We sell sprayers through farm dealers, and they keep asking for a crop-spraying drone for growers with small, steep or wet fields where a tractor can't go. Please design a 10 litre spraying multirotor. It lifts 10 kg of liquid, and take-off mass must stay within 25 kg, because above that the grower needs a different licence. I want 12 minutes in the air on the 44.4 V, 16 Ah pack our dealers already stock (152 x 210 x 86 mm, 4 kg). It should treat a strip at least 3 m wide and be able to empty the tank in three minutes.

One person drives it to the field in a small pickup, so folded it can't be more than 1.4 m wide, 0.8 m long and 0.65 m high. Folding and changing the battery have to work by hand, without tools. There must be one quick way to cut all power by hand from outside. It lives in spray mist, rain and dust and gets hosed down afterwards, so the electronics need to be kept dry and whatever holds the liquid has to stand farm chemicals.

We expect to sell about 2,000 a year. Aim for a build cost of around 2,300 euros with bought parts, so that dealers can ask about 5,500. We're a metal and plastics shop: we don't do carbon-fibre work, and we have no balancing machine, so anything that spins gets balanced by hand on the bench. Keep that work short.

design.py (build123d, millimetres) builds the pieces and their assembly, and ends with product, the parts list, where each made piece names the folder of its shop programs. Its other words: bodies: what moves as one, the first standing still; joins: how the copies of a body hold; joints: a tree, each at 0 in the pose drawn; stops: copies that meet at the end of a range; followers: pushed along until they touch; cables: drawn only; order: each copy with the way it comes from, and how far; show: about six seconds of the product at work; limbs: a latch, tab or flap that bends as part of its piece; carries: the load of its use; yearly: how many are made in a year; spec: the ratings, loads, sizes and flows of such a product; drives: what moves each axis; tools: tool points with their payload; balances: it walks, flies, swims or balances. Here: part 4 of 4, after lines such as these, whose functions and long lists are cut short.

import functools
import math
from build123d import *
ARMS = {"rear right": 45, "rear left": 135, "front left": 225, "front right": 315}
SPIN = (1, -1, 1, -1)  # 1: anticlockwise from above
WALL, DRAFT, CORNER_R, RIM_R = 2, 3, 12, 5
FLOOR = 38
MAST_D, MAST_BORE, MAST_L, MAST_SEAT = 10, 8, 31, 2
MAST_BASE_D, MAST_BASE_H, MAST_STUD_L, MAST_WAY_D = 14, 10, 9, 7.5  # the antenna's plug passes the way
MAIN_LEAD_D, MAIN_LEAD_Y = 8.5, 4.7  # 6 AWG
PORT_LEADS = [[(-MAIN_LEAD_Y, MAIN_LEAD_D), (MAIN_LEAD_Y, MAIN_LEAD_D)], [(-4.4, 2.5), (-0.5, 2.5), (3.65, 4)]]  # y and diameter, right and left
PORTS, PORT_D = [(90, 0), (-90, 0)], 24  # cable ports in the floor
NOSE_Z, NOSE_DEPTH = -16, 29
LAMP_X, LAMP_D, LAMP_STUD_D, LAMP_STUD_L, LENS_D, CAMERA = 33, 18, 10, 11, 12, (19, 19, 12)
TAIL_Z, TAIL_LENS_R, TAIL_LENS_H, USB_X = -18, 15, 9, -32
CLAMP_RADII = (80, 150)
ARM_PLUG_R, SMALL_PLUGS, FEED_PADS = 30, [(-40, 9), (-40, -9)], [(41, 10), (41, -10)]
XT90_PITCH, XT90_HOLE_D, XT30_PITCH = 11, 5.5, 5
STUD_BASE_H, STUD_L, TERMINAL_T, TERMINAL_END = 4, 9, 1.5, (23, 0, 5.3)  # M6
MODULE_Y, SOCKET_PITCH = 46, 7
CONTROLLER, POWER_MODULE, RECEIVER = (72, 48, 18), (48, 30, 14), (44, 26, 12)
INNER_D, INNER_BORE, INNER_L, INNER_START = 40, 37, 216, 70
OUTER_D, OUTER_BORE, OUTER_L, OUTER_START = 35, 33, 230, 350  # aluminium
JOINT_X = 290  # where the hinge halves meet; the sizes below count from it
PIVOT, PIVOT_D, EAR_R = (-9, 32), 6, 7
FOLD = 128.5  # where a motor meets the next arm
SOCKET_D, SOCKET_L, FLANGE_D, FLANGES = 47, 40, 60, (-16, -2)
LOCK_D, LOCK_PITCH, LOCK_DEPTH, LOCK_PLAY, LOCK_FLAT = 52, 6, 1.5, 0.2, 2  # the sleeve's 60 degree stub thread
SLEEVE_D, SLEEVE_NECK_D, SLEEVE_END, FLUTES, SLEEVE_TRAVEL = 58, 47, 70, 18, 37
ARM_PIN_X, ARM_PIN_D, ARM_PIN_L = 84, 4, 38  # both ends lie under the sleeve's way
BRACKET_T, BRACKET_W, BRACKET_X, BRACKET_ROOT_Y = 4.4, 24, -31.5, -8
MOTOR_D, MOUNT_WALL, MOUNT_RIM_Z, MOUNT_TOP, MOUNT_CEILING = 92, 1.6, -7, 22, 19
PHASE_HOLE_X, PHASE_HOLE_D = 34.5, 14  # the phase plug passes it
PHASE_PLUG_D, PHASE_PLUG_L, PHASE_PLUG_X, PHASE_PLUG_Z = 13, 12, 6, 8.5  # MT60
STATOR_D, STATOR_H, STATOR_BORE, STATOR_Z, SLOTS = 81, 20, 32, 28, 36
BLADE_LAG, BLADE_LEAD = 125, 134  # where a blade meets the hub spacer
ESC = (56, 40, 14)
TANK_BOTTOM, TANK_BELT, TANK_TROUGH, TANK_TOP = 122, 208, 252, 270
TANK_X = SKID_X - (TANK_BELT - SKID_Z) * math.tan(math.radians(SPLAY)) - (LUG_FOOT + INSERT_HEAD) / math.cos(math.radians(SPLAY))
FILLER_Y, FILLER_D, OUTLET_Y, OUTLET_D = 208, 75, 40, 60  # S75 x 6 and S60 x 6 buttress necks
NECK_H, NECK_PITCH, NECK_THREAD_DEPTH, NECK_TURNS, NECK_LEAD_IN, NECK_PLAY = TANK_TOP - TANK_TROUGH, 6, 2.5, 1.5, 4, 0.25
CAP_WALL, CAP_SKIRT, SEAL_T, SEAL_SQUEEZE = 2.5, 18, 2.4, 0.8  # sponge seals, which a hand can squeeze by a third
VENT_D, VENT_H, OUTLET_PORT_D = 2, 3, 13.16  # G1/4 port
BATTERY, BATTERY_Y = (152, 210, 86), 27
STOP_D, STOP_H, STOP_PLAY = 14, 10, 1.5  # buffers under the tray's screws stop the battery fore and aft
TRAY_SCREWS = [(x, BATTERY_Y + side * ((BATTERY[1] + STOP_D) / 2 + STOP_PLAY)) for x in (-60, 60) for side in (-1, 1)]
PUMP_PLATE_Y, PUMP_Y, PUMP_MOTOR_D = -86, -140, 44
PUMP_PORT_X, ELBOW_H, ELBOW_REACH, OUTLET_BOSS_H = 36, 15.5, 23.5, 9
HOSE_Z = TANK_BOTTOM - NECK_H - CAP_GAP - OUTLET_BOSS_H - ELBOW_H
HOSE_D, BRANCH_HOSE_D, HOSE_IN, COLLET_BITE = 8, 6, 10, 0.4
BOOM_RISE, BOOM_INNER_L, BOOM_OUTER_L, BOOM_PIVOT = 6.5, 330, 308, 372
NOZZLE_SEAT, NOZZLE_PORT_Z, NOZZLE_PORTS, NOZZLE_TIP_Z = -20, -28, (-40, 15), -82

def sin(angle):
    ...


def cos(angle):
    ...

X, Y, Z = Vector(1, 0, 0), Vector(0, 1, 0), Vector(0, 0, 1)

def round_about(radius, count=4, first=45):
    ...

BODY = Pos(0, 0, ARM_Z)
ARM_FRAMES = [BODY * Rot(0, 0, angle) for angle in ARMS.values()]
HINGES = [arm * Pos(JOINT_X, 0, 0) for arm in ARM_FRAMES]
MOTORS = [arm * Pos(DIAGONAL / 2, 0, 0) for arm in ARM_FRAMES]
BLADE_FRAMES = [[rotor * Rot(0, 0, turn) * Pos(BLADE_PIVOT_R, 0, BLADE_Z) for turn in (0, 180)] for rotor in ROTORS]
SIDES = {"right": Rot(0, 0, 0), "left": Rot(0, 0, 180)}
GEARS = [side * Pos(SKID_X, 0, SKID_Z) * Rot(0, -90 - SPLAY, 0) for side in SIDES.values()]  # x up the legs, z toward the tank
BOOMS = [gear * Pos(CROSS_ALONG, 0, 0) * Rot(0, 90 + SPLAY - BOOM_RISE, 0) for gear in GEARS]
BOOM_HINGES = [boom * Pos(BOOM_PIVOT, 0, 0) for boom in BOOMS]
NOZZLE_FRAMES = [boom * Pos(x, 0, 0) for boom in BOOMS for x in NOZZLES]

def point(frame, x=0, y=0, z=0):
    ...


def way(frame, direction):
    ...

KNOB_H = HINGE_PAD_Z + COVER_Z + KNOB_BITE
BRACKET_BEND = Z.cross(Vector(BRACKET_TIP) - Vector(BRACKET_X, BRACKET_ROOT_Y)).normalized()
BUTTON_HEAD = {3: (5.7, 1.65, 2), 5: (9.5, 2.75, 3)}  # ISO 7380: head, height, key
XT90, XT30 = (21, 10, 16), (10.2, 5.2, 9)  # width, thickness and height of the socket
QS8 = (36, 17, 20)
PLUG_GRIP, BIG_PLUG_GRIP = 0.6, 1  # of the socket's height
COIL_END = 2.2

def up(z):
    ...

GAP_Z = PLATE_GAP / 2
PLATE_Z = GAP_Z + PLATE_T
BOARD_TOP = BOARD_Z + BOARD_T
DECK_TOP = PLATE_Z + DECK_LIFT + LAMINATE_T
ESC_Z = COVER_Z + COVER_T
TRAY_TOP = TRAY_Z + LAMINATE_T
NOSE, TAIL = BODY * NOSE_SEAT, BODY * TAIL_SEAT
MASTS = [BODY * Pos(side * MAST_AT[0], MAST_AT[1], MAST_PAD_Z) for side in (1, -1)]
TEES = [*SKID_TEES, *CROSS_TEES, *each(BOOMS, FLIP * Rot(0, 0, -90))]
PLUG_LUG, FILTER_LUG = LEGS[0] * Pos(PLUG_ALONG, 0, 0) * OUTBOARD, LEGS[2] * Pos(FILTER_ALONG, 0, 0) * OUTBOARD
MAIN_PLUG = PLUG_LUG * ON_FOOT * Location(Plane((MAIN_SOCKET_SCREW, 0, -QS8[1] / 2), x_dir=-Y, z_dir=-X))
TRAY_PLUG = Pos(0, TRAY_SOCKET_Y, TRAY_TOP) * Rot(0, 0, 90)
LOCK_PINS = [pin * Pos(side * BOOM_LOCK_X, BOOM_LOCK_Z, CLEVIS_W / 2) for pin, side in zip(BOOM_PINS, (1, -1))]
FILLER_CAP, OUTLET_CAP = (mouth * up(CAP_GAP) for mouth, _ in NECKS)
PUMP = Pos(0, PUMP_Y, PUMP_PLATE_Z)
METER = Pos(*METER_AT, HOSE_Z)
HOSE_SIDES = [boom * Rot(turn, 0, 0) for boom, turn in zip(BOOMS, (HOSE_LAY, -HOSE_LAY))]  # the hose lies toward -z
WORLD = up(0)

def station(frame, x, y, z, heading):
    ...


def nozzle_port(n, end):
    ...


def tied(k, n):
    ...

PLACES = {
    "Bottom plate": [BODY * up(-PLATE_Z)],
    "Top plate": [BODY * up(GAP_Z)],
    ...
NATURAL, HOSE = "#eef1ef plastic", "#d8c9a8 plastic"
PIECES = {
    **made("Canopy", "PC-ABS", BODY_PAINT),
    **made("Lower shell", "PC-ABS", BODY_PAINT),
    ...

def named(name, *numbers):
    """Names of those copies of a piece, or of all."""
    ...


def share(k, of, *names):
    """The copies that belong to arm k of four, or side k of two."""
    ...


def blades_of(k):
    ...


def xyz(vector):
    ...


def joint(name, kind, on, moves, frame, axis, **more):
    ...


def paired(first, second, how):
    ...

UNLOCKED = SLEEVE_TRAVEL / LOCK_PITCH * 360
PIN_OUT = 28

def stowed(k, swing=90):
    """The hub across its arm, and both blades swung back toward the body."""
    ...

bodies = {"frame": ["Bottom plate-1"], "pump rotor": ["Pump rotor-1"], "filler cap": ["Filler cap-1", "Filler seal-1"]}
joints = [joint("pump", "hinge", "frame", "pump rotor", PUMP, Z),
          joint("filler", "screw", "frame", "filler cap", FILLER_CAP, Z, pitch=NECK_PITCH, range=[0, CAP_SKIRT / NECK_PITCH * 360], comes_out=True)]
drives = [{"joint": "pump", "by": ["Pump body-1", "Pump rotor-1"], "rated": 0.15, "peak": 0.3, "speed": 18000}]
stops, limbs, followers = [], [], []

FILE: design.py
for k, name in enumerate(ARMS):
    arm, rotor = f"{name} arm", f"{name} rotor"
    bodies[arm] = share(k, 4, "Outer hinge", "Outer arm", "Arm pin", "Motor mount", "Pinch screw", "Key screw", "Mount cover", "Cover screw",
                        "Speed controller", "Phase socket", "Phase plug", "Phase grommet",
                        "Stator carrier", "Carrier screw", "Stator", "Bearing outer ring", "Bearing spring")
    bodies[f"{name} sleeve"] = share(k, 4, "Lock sleeve")
    bodies[rotor] = share(k, 4, "Rotor bell", "Magnet ring", "Rotor shaft", "Bearing inner ring", "Shaft spacer", "Shaft washer", "Shaft screw",
                          "Hub spacer", "Hub plate", "Hub screw", "Blade washer", "Blade spring", "Blade screw", "Blade nut")
    joints += [joint(f"{name} fold", "hinge", "frame", arm, HINGES[k] * Pos(*PIVOT), Z, range=[0, FOLD],
                     after={f"{name} lock": UNLOCKED, **stowed(k), **stowed(k + 1, 0)}, holds_by=share(k, 4, "Lock sleeve", "Inner hinge")),
               joint(f"{name} lock", "screw", arm, f"{name} sleeve", HINGES[k], X, pitch=LOCK_PITCH, range=[0, UNLOCKED], comes_out=True),
               joint(rotor, "hinge", arm, rotor, MOTORS[k] * up(STATOR_Z), Z)]
    drives.append({"joint": rotor, "by": share(k, 4, "Stator", "Magnet ring"), "rated": 2.5, "peak": 5, "speed": 4300 * 6})
    stops.append({"joint": f"{name} fold", "at": 0, "between": share(k, 4, "Outer hinge", "Inner hinge")})
    bracket, root = f"Transport bracket-{(k + 1) % 4 + 1}", PLACES["Transport bracket"][(k + 1) % 4] * Pos(BRACKET_X, BRACKET_ROOT_Y, -BRACKET_T / 2)
    limbs.append({"name": f"{name} catch", "of": bracket, "box": [[-60, -90, -BRACKET_T - 1], [60, BRACKET_ROOT_Y, KNOB_H + 1]],
                  "at": xyz(root.position), "axis": xyz(way(root, BRACKET_BEND)), "range": [0, 2.5]})
    followers.append({"joint": f"{name} catch", "between": [bracket, *share(k, 4, "Mount cover")], "toward": -1})
    for n, blade in enumerate(blades_of(k)):
        pivot = f"{name} blade {n + 1}"
        bodies[pivot] = [blade]
        joints.append(joint(pivot, "hinge", rotor, pivot, BLADE_FRAMES[k][n], Z, range=sorted([-SPIN[k] * BLADE_LAG, SPIN[k] * BLADE_LEAD]),
                            holds_by=[share(k, 4, "Blade spring")[2 * n], blade]))
for k, side in enumerate(SIDES):
    boom, pin = f"{side} boom", f"{side} boom pin"
    bodies[boom] = [*share(k, 2, "Boom tongue", "Outer boom", "Boom plug", "Blanking plug"), f"Ferrule pin-{k + 3}", f"Ring screw-{2 * k + 8}",
                    *share(2 * k + 1, 4, "Nozzle clamp", "Nozzle body", "Nozzle screw", "Nozzle cap", "Hose tie")]
    bodies[pin] = share(k, 2, "Boom lock pin")
    joints += [joint(pin, "slide", "frame", pin, LOCK_PINS[k], Z, range=[0, PIN_OUT], comes_out=True),
               joint(f"{boom} fold", "hinge", "frame", boom, BOOM_HINGES[k], -Y, range=[0, 90], after={pin: PIN_OUT},
                     holds_by=share(k, 2, "Boom lock pin", "Boom tongue"))]
    stops += [{"joint": f"{boom} fold", "at": angle, "between": share(k, 2, "Boom tongue", "Boom clevis")} for angle in (0, 90)]

TEE_TUBES = [*named("Leg"), *named("Leg"), *named("Inner boom")]
joins = [
    *paired("Motor mount", "Outer arm", "clamp"), *paired("Leg lug", named("Leg", 1, 2, 3, 4, 1, 3), "clamp"),
    *paired(named("Nozzle clamp", 1, 3), "Inner boom", "clamp"), *paired(named("Nozzle clamp", 2, 4), "Outer boom", "clamp"),
    *paired("Inner arm", "Inner hinge", "glue"), *paired("Outer arm", "Outer hinge", "glue"), *paired("Arm pin", "Outer hinge", "press"),
    *paired("Stator", "Stator carrier", "glue"), *paired("Magnet ring", "Rotor bell", "glue"),
    *paired("Rotor shaft", "Rotor bell", "glue"), *paired(named("Bearing outer ring")[1::2], "Stator carrier", "glue"),  # retaining compound
    *paired("Speed controller", "Mount cover", "glue"),  # bedded in heat-conducting potting
    *paired("Mast", "Mast base", "glue"), *paired("Antenna", "Mast", "glue"), *paired("Mast grommet", "Mast base", "press"),
    *paired(["Tail lens-1", "Status lamp-1"], "Lower shell", "glue"),
    *paired([*named("Nose gasket"), *named("Side gasket"), *named("Tail gasket")], "Lower shell", "glue"),
    *paired([*named("Tab insert"), "Grommet-1", "Pump lead grommet-1"], "Lower shell", "press"), *paired("Clamp nut", "Bottom plate", "press"),
    *paired(["Flight controller-1", "Power module-1", "Receiver-1"], "Deck", "glue"),  # adhesive foam pads that peel off
    *paired([*named("Arm socket"), *named("Auxiliary socket"), *named("Feed stud")], "Distribution board", "solder"),
    # plugs hold by their sprung contacts and pull out by hand
    *paired("Arm plug", "Arm socket", "press"), *paired("Auxiliary plug", "Auxiliary socket", "press"),
    *paired("Battery plug", "Tray socket", "press"), *paired("Main plug", "Main socket", "press"),
    *paired("Phase plug", "Phase socket", "press"), *paired("Phase socket", "Speed controller", "glue"), *paired("Terminal cap", "Terminal nut", "press"),
    *paired("Tee", TEE_TUBES, "clamp"),
    *paired("Skid sleeve", "Skid", "glue"), *paired("Skid cap", "Skid", "press"),
    *paired("Filler seal", "Filler cap", "press"), *paired("Outlet seal", "Outlet cap", "press"),
    *paired("Filler basket", "Tank", "rests"), *paired("Suction strainer", "Outlet seal", "rests"),
    *paired("Strap", "Battery", "tie"),  # drawn round battery and tray and closed by hook and loop
    *paired("Hose tie", [tube for k in range(2) for tube in share(k, 2, "Inner boom", "Outer boom")], "tie"),
    *paired("Inner boom", "Boom clevis", "glue"), *paired("Outer boom", "Boom tongue", "glue"), *paired("Boom plug", "Outer boom", "press"),
    *paired("Ferrule pin", [*named("Boom clevis"), *named("Boom tongue")], "press"),
    # push-in ports hold by a toothed collet that a finger releases, and seal by an O-ring
    *paired(["Outlet elbow-1", "Pump body-1"], "Suction hose", "press"), *paired(["Pump body-1", "Flow meter-1"], "Delivery hose", "press"),
    *paired(["Flow meter-1", "Line filter-1"], "Trunk hose", "press"), *paired(["Line filter-1", "Nozzle body-1"], "Right branch hose", "press"),
    *paired(["Line filter-1", "Nozzle body-3"], "Left branch hose", "press"), *paired("Blanking plug", named("Nozzle body", 2, 4), "press"),
]


# ================================================================ order of assembly
def place_of(copy):
    name, _, number = copy.rpartition("-")
    return PLACES[name][int(number) - 1]


def put(names, local=Z, travel=40):
    """Steps for copies that come in along a direction of their own; those that come the same way share a step."""
    steps = {}
    for copy in named(names) if isinstance(names, str) else names:
        steps.setdefault(tuple(xyz(way(place_of(copy), local))), []).append(copy)
    return [{"put": together, "from": direction, "travel": travel} for direction, together in steps.items()]


def first(*names):
    return [{"put": names}]


def group(name, direction, travel, *steps):
    return [{"group": name, "steps": sum(steps, [])}, {"put": [f"@{name}"], "from": xyz(direction), "travel": travel}]


def teed(tube, *numbers):
    """One half of each of those tees, the tube that they bring, the other halves, and their bolts."""
    under, over = ([2 * n - half for n in numbers] for half in (1, 0))
    return [*put(named("Tee", *under)), {"put": tube, "from": xyz(way(TEES[numbers[0] - 1], Z)), "travel": 30}, *put(named("Tee", *over)),
            *put(named("Tee bolt", *under, *over)), *put(named("Tee nut", *under, *over), travel=10)]


def gear_steps(k):
    down = way(GEARS[k], -X)
    mine = functools.partial(share, k, 2)
    return [
        {"put": mine("Leg boot"), "from": xyz(down), "travel": 30}, *put(mine("Leg"), -X), *put(mine("Leg bolt")), *put(mine("Leg nut"), travel=10),
        *[{"put": named("Leg lug", *lugs), "from": xyz(down), "travel": 320} for lugs in ([(5,), (1, 2)], [(3, 4), (6,)])[k]],
        *put(mine("Lug key screw"), Z, 15), *put(named("Ring screw", 1 + 2 * k, 2 + 2 * k), Z, 15),
        *teed(mine("Cross tube"), 5 + 2 * k, 6 + 2 * k), *teed(mine("Skid"), 1 + 2 * k, 2 + 2 * k),
        *put(mine("Skid sleeve"), X, 150), *put(mine("Skid cap")),
    ]


def boom_steps(k):
    mine = functools.partial(share, k, 2)

    def nozzle(n):
        return [*put(share(n, 4, "Nozzle clamp"), Z, 170), *put(named("Ring screw", 7 + n)), *put(share(n, 4, "Nozzle body", "Nozzle cap"), -Z),
                *put(share(n, 4, "Nozzle screw"))]

    return [
        *teed(mine("Inner boom"), 9 + k), *nozzle(2 * k), *put(mine("Boom clevis"), X), *put(named("Ferrule pin", 1 + k)),
        *group(f"outer boom {k + 1}", way(BOOMS[k], X), 50, first(*mine("Boom tongue")), put(mine("Outer boom"), X), put(named("Ferrule pin", 3 + k)),
               nozzle(2 * k + 1), put(mine("Boom plug", "Blanking plug"))),
        *put(mine("Boom pivot")), *put(mine("Boom pivot nut")), *put(mine("Boom lock pin")),
    ]


def arm_steps(k):
    """Built from the motor inward: each piece is threaded over the controller's leads before a pin or bolt crosses its bore."""
    mine, outward = functools.partial(share, k, 4), way(HINGES[k], X)
    lower, upper = zip(mine("Bearing outer ring"), mine("Bearing inner ring"))
    bell = group(f"bell {k + 1}", Z, 50, first(*mine("Rotor bell")), put(mine("Magnet ring"), -Z), put(mine("Rotor shaft"), Z, 50))  # then balanced
    motor = group(f"motor {k + 1}", Z, 30, first(*mine("Stator carrier")), put(upper, -Z), put(mine("Shaft spacer"), -Z), put(lower, -Z),
                  put(mine("Stator")), bell[1:], put(mine("Shaft washer"), -Z), put(mine("Shaft screw")))
    cover = group(f"controller {k + 1}", -Z, 40, first(*mine("Mount cover")), put(mine("Speed controller")), put(mine("Phase socket")),
                  put(mine("Phase plug"), -X, 8))
    sleeve = {"put": mine("Lock sleeve"), "path": [xyz(outward * move) for move in (SLEEVE_TRAVEL, 60)], "lead": LOCK_PITCH, "at": xyz(HINGES[k].position)}
    hinge = group(f"hinge {k + 1}", -outward, 50, first(*mine("Inner hinge")), put(mine("Outer hinge"), X, 80),
                  put(mine("Hinge pin"), Z, 55), put(mine("Hinge pin nut")), [sleeve])
    return [bell[0], motor[0], cover[0], hinge[0], *group(
        f"arm {k + 1}", Z, 60, first(*mine("Motor mount")), put(mine("Phase grommet", "Bearing spring")), motor[1:], put(mine("Carrier screw")),
        cover[1:], put(mine("Cover screw")), put(mine("Outer arm"), -X, 50), put(mine("Key screw", "Pinch screw")), hinge[1:], put(mine("Arm pin"), Z, 45),
        put(mine("Inner arm"), -X, 50), put(mine("Transport bracket"), -Z), put(mine("Hinge bolt"), Z, 65), put(mine("Hinge nut")), put(mine("Arm collar"), -Z, 110))]


def propeller_steps(k):
    """The blades are a matched pair, and the propeller is balanced on a mandrel before it goes on."""
    mine = functools.partial(share, k, 4)
    plates, washers, springs = mine("Hub plate"), mine("Blade washer"), mine("Blade spring")
    return [*group(f"propeller {k + 1}", Z, 30, first(plates[0]), put(mine("Blade screw")), put([*mine("Hub spacer"), *washers[::2]]),
                   put(blades_of(k)), put(springs[::2]), put(springs[1::2], -Z), put(washers[1::2]), put(plates[1:]), put(mine("Blade nut"))),
            *put(mine("Hub screw"))]


def cap_group(name, cap):
    """A cap with its seal, and the step that screws it on."""
    return [{"group": f"{name} cap", "steps": first(f"{name} cap-1") + put(f"{name} seal", -Z)},
            {"put": [f"@{name} cap"], "path": [xyz(way(cap, Z) * move) for move in (CAP_SKIRT, 10)], "lead": NECK_PITCH, "at": xyz(cap.position)}]


nose_group = group("nose", way(NOSE, Z), 30, first("Nose-1"), put("Lamp"), put(named("Panel nut", 1, 2)), put("Camera", -Z), put("Lens ring"))
tray_group = group("tray", Z, 40, first("Battery tray-1"), put("Tray socket"), put("Tray socket screw"))
pump_group = group("pump", -Z, 40, first("Pump plate-1"), put(["Pump body-1", "Pump rotor-1"], -Z), put("Pump screw"))
filler_group, outlet_group = cap_group("Filler", FILLER_CAP), cap_group("Outlet", OUTLET_CAP)
order = [
    *first("Bottom plate-1"), *put("Clamp nut", Z, 8),
    *put(share(0, 2, "Standoff")), *put(share(0, 4, "Standoff screw")),
    *group("board", Z, 30, first("Distribution board-1"), put([*named("Arm socket"), *named("Auxiliary socket"), *named("Feed stud")])),
    *put(share(1, 4, "Standoff screw")),
    *put("Side post"), *put(share(0, 2, "Post screw")), *put(share(0, 2, "Arm clamp"), -Z),
    *[step for k in range(4) for step in arm_steps(k)], *put("Arm spacer", Z, 50), *put(share(1, 2, "Arm clamp")), *put("Socket spacer"),
    *group("top plate", Z, 60, first("Top plate-1"), put(share(1, 2, "Standoff")), put(share(2, 4, "Standoff screw")),
           put("Pillar", -Z), put(share(0, 2, "Pillar screw"))),
    *put("Clamp bolt", Z, 60), *put(share(1, 2, "Post screw")),
    {"put": named("Leg socket"), "from": [0, 0, -1], "travel": 20}, *put("Socket screw", Z, 60), nose_group[0],
    *group("lower shell", -Z, 80, first("Lower shell-1"), nose_group[1:], put("Nose screw"), put("Status lamp"), put("Tail lens"),
           put("USB port"), put(named("Panel nut", 3)), put(["Grommet-1", "Pump lead grommet-1"]), put("Tab insert", Z, 10),
           put([*named("Nose gasket"), *named("Side gasket"), *named("Tail gasket")], Z, 10)),
    *put(share(1, 2, "Pillar screw")), *gear_steps(0), *gear_steps(1),
    tray_group[0], pump_group[0], filler_group[0], outlet_group[0],
    *group("tank", -Z, 320, first("Tank-1", *named("Tank insert")), tray_group[1:], pump_group[1:],  # the inserts come moulded in
           put("Battery stop"), put("Tray screw"), put("Tank screw"),
           put(["Filler basket-1", "Suction strainer-1"], Z, 60), filler_group[1:], outlet_group[1:], put("Outlet elbow"),
           put("Suction hose", X), put("Delivery hose", -X), put("Flow meter", Y, 15)),
    *put("Main socket", -Y, 20), *put("Line filter", -Z, 20), *put("Lug screw", Z, 20), *put(named("Ring screw", 5, 6), Z, 15),
    *boom_steps(0), *boom_steps(1),
    {"put": named("Ring terminal"), "path": [[0, 0, 14], [-8, 0, 0], [0, 0, 70]]}, *put("Terminal nut"), *put("Terminal cap"),
    {"put": ["Main lead tie-1", "Pump lead tie-1"], "in_place": "tied"},
    *put([*named("Arm plug"), *named("Auxiliary plug")]), *put("Deck"), *put(share(3, 4, "Standoff screw")),
    *put(["Flight controller-1", "Power module-1", "Receiver-1"]),
    *group("canopy", Z, 80, first("Canopy-1"), put("Mast base"), put("Mast nut"), put("Mast grommet"), put("Mast", X), put("Antenna")),
    *put("Canopy screw"),
    *[step for k in range(4) for step in propeller_steps(k)],
    {"put": ["Battery-1"], "path": [[0, 0, 22], [0, -320, 0]]}, {"put": named("Strap"), "in_place": "threaded"},
    {"put": ["Trunk hose-1", "Right branch hose-1", "Left branch hose-1"], "in_place": "threaded"},
    {"put": named("Hose tie"), "in_place": "tied"}, *put("Battery plug", Z, 15), *put("Main plug", Z, 15),
]


# ================================================================ cables and hoses
# 44.4 V rail: 12S 16 Ah battery, 65 A in loaded hover, 240 A for seconds; two 6 AWG leads run through the tray socket and the
#   main plug on the front right leg (QS8, 120 A, 300 A peak) to M6 studs on the distribution board. Pulling the main plug cuts every drive.
#   The pack's own protection guards these leads and the rotors' feeds, which have no fuse: an open one would drop the aircraft.
#   Each rotor: XT90 plug, two sleeved 12 AWG leads (16 A in hover) to its speed controller, which limits the current to 60 A;
#   from there an MT60 plug and three 12 AWG phase leads (26 A rated, 52 A peak) to the stator.
#   Pump: 10 A fuse, XT30 plug, two-core lead, 1.4 A. Power module: 5 A fuse, XT30 plug, two-core lead, 0.5 A.
# 5 V rail: power module, 3 A, to the flight controller, and through its signal cables to receiver, antennas, status lamp and flow meter.
# 12 V rail: power module, 1 A, to the two lamps and the camera by two-core leads; a video cable runs from the camera to the receiver.
# Signals: a pulse-width lead runs from the flight controller to each speed controller and to the pump; all stop when it goes silent.
# The motors have no brakes or encoders.
RED, DARK, GREY = "red rubber", "black rubber", "grey rubber"
PORT_Z, POWER_PORT_Z, RECEIVER_PORT_Z = (DECK_TOP + size[2] / 2 for size in (CONTROLLER, POWER_MODULE, RECEIVER))


def on(body, place):
    return [body, *map(xyz, place)]


def via(frame, x, y, z, heading, body="frame"):
    return on(body, station(frame, x, y, z, heading))


def cable(d, finish, *through):
    return {"d": d, "finish": finish, "through": through}


def from_controller(side, socket):
    return via(BODY, side * (CONTROLLER[0] / 2 - 3), (socket - 2.5) * SOCKET_PITCH, PORT_Z, X * side)


def from_power_module(side, socket):
    return via(BODY, side * (POWER_MODULE[0] / 2 - 3), (socket - 1) * SOCKET_PITCH - MODULE_Y, POWER_PORT_Z, X * side)


def from_receiver(side):
    return via(BODY, side * (RECEIVER[0] / 2 - 3), MODULE_Y, RECEIVER_PORT_Z, X * side)


def coil(frame, start, end, turns, angle, body="frame"):
    """A lead wound loosely inside a tube; the two coils of an arm hold the 100 mm that its fold draws out."""
    r, steps = 12, 4 * turns + 1
    step = (end - start) / steps
    middle = [via(frame, start + k * step, r * cos(a), r * sin(a), (2 * step / math.pi, -r * sin(a), r * cos(a)), body)
              for k in range(1, steps) for a in [angle + 90 * k - 45]]
    ends = [via(frame, x, r * cos(angle), r * sin(angle), X, body) for x in (start - 5, end + 5)]
    return [ends[0], *middle, ends[1]]


def along_arm(k, angle):
    """Through both tubes and the hinge, beside the cross bolts, to the speed controller."""
    frame, arm = ARM_FRAMES[k], f"{list(ARMS)[k]} arm"
    return [via(frame, INNER_START, 8 * cos(angle), 8 * sin(angle), X), *coil(frame, CLAMP_RADII[1] + 5, JOINT_X - SOCKET_L, 1, angle),
            *coil(frame, JOINT_X + ARM_PIN_X + 5, OUTER_START + OUTER_L - 5, 3, angle, arm),
            via(MOTORS[k], -ESC[0] / 2, 7 * cos(angle) if angle < 0 else 0, ESC_Z + 9, X, arm)]


def phase_lead(k, side, rise):
    """One of three leads that loop round the cup, so that they can be plugged in with the cover lowered."""
    motor, arm = MOTORS[k], f"{list(ARMS)[k]} arm"
    loop = [Pos(PHASE_PLUG_X - PHASE_PLUG_L, 0, PHASE_PLUG_Z) * Rot(0, 0, 180), Pos(-21, 15, PHASE_PLUG_Z) * Rot(0, 0, 90), Pos(-6, 30, PHASE_PLUG_Z)]
    hole = Pos(PHASE_HOLE_X, 0, MOUNT_CEILING) * Rot(0, 0, -55)
    loop += [hole * Pos(-15, 0, -16.5), *[hole * up(z) * Rot(0, -90, 0) for z in (-1.5, STATOR_Z - COIL_END - MOUNT_CEILING)]]
    return cable(4, DARK, *[via(motor * place, 0, side, rise, X, arm) for place in loop])


def arm_cables(k):
    frame = ARM_FRAMES[k]
    side, aft = (round(math.copysign(1, v)) for v in tuple(way(frame, X))[:2])
    plug_top = BOARD_TOP + XT90[2] * (1 + PLUG_GRIP)
    return [
        *[cable(4, colour, via(frame, ARM_PLUG_R, pole * XT90_PITCH / 2, plug_top, Z), via(frame, ARM_PLUG_R + 13, 4 * pole, plug_top + 13, X),
                via(frame, ARM_PLUG_R + 26, 5.5 * pole, plug_top, -Z), *along_arm(k, 60 * pole - 90)) for pole, colour in ((-1, RED), (1, DARK))],
        cable(2.5, GREY, from_controller(side, 2.5 + 2.5 * aft), via(BODY, side * 47, aft * 20, DECK_TOP - 4, -Z), *along_arm(k, 90 + 45 * side * aft)),
        *[phase_lead(k, *place) for place in round_about(2.4, 3, 90)],
    ]


def battery_leads(pole, colour):
    gap, top, y = 8 * pole, QS8[2] * (1 + BIG_PLUG_GRIP), MAIN_LEAD_Y * pole
    return [
        cable(MAIN_LEAD_D, colour, via(WORLD, 0, BATTERY_Y - BATTERY[1] / 2, TRAY_TOP + 72 - y, -Y), via(TRAY_PLUG, gap, 0, top, -Z)),
        cable(MAIN_LEAD_D, colour, via(TRAY_PLUG, gap, -QS8[1] / 2, 9, -Y), via(TRAY_PLUG, gap + 4, -82, 16, (0.1, -1, 0.5)), via(MAIN_PLUG, gap, 0, top, -Z)),
        cable(MAIN_LEAD_D, colour, via(MAIN_PLUG, gap, 0, 0, -Z), via(PLUG_LUG, 56, -6, -5 * pole, -Y), via(PLUG_LUG, 28, -38, -y, -X),
              via(BODY, 120, y - 12, -104 + 2 * pole, (-1, 0.3, 0.6)), via(BODY, PORTS[0][0], y, -FLOOR - 8, Z),
              via(BODY, PORTS[0][0], y, 9 - FLOOR, Z), via(PLACES["Ring terminal"][pole < 0], *TERMINAL_END, -X)),
    ]


def down_the_left_side(lead):
    """Out of the floor's left port and round the tank."""
    y = PORT_LEADS[1][lead][0]
    return [via(BODY, PORTS[1][0], y, -GAP_Z + 4, -Z), via(BODY, PORTS[1][0], y, -FLOOR - 6, -Z),
            via(WORLD, -TANK_X - 5, y - 22, TANK_BELT, -Z), via(WORLD, -130, y - 38, 162, (1, -0.3, -1))]


def to_the_nose(x, depth):
    return [via(BODY, 0.7 * x, -135, PLATE_Z + 3, -Y), via(BODY, x, -150, 6, -Z), via(NOSE, x, 0, -7, Z), via(NOSE, x, 0, depth, Z)]


CAMERA_BACK = NOSE_DEPTH - WALL - CAMERA[2]
AUX_TOP = BOARD_TOP + XT30[2] * (1 + PLUG_GRIP)

cables = [
    *battery_leads(1, DARK), *battery_leads(-1, DARK), *[lead for k in range(4) for lead in arm_cables(k)],
    cable(4, DARK, via(BODY, *SMALL_PLUGS[0], AUX_TOP, Z), via(BODY, -58, 7, 17, -X), *down_the_left_side(2), via(PUMP, -22, 3, -16, X)),
    cable(2.5, DARK, from_controller(-1, 2), via(BODY, -48, -1, DECK_TOP - 6, -Z), via(BODY, -68, -1, 6, -X), *down_the_left_side(1), via(PUMP, -22, -3, -16, X)),
    cable(2.5, DARK, from_controller(-1, 1), via(BODY, -48, -8, DECK_TOP - 6, -Z), via(BODY, -68, -5, 6, -X), *down_the_left_side(0)[:3], via(METER, 0, 0, 14, -Z)),
    cable(3, RED, from_power_module(-1, 2), via(BODY, -48, -30, DECK_TOP - 7, -Z), via(BODY, *SMALL_PLUGS[1], AUX_TOP, -Z)),
    cable(2.5, GREY, from_power_module(1, 2), via(BODY, 52, -25, PORT_Z + 6, Y), via(BODY, CONTROLLER[0] / 2 - 3, -1.5 * SOCKET_PITCH, PORT_Z, -X)),
    cable(2.5, GREY, from_receiver(1), via(BODY, 52, 27, PORT_Z + 6, -Y), via(BODY, CONTROLLER[0] / 2 - 3, 1.5 * SOCKET_PITCH, PORT_Z, -X)),
    *[cable(2.5, DARK, from_controller(side, 3), via(BODY, side * 84, 40, 36, (side * 0.3, 1, -0.2)), via(mast, side * -5, -9, -17, (side * 0.5, 1, 0)),
            via(mast, 0, 0, -MAST_STUD_L, Z), via(mast, 0, 0, MAST_SEAT + MAST_L, Z)) for side, mast in zip((1, -1), MASTS)],
    *[cable(2.5, DARK, from_power_module(side, 0), via(BODY, side * 44, -78, DECK_TOP + 2, -Y), *to_the_nose(side * LAMP_X, NOSE_DEPTH - LAMP_STUD_L)) for side in (1, -1)],
    cable(2.5, GREY, from_receiver(-1), via(BODY, -66, 10, PORT_Z + 6, -Y), via(BODY, -50, -76, PLATE_Z + 6, (1, -1, 0)), *to_the_nose(-1.6, CAMERA_BACK)),
    cable(2.5, DARK, from_power_module(1, 1), via(BODY, 52, -66, PORT_Z + 4, -Y), via(BODY, 22, -98, PLATE_Z + 14, (-1, -0.8, -0.2)), *to_the_nose(1.6, CAMERA_BACK)),
    cable(2.5, GREY, from_controller(-1, 4), via(BODY, -52, 40, PORT_Z + 8, Y), via(BODY, 0, 135, PLATE_Z + 3, Y), via(BODY, 0, 152, 6, -Z), via(TAIL, 0, 0, 0, Z)),
    cable(3, GREY, from_controller(1, 2), via(BODY, 64, 30, PORT_Z + 10, Y), via(BODY, 22, 134, PLATE_Z + 3.5, Y), via(BODY, -USB_X, 150, 6, -Z), via(TAIL, USB_X, 0, -LAMP_STUD_L, Z)),
    cable(2, DARK, via(FILLER_CAP, 6, -6, CAP_WALL + VENT_H, Z, "filler cap"), via(FILLER_CAP, 32, -36, 24, (1, -1, -0.4)), via(WORLD, *TRAY_SCREWS[3], TRAY_TOP + STOP_H + BUTTON_HEAD[5][1], -Z)),  # the cap's tether
    # 6 x 4 hoses from the inner nozzles past the boom hinges to the outer ones; their bores aren't drawn
    *[cable(BRANCH_HOSE_D, HOSE, on("frame", nozzle_port(2 * k, 1)), on("frame", tied(k, 1)), via(HOSE_SIDES[k], BOOM_PIVOT, 0, -34, X),
            *[on(f"{side} boom", place) for place in (tied(k, 2), tied(k, 3), nozzle_port(2 * k + 1, 0))]) for k, side in enumerate(SIDES)],
]

SHOW_RUN = 1440
ALL_STOWED = {name: value for k in range(4) for name, value in stowed(k).items()}
ALL_STOWED.update({f"{name} rotor": ALL_STOWED[f"{name} rotor"] + spin * (SHOW_RUN + 360) for name, spin in zip(ARMS, SPIN)})
RELEASED = {**{f"{name} lock": UNLOCKED for name in ARMS}, **{f"{side} boom pin": PIN_OUT for side in SIDES}}

product = {
    "name": "Four-rotor 10 litre agricultural spraying drone",
    "yearly": 2000,
    "pieces": PIECES,
    "bodies": bodies,
    "joins": joins,
    "joints": joints,
    "stops": stops,
    "limbs": limbs,
    "followers": followers,
    "drives": drives,
    "tools": [{"on": "Tank-1", "at": [0, 37, 200], "payload_kg": 10}],
    "balances": True,  # it flies
    "cables": cables,
    "order": order,
    "carries": [{"on": ["Tank-1"], "newtons": 100}],
    "show": [
        {"light": True, "seconds": 0.3},
        {"move": {**{f"{name} rotor": spin * SHOW_RUN for name, spin in zip(ARMS, SPIN)}, "pump": SHOW_RUN}, "seconds": 3, "steady": True},
        {"move": {**ALL_STOWED, **RELEASED}, "seconds": 1},
        {"move": {f"{name} fold": FOLD for name in ARMS}, "seconds": 1.5},
        {"move": {f"{side} boom fold": 90 for side in SIDES}, "seconds": 0.7},
        {"move": {f"{side} boom pin": 0 for side in SIDES}, "seconds": 0.3},
    ],
    "spec": {
        "size": [1800, None, None],
        "grams": 14400,
        "volts": 44.4,
        "watts": 2900,
        "run_hours": 0.2,
        "loads": [{"on": f"Motor mount-{k + 1}", "newtons": 147, "way": [0, 0, 1], "at": xyz(point(MOTORS[k], z=MOUNT_TOP))} for k in range(4)],
        "flows": [{"of": "water", "bar": 0.1, "in": [0, OUTLET_Y, TANK_BOTTOM], "out": [PUMP_PORT_X - 15, PUMP_Y, HOSE_Z], "bore": 5},
                  *[{"of": "water", "bar": 3.5, "in": [15 - PUMP_PORT_X, PUMP_Y, HOSE_Z], "out": xyz(point(nozzle, -20, 0, NOZZLE_PORT_Z)), "bore": 3.5}
                    for nozzle in NOZZLE_FRAMES[::2]]],
    },
}
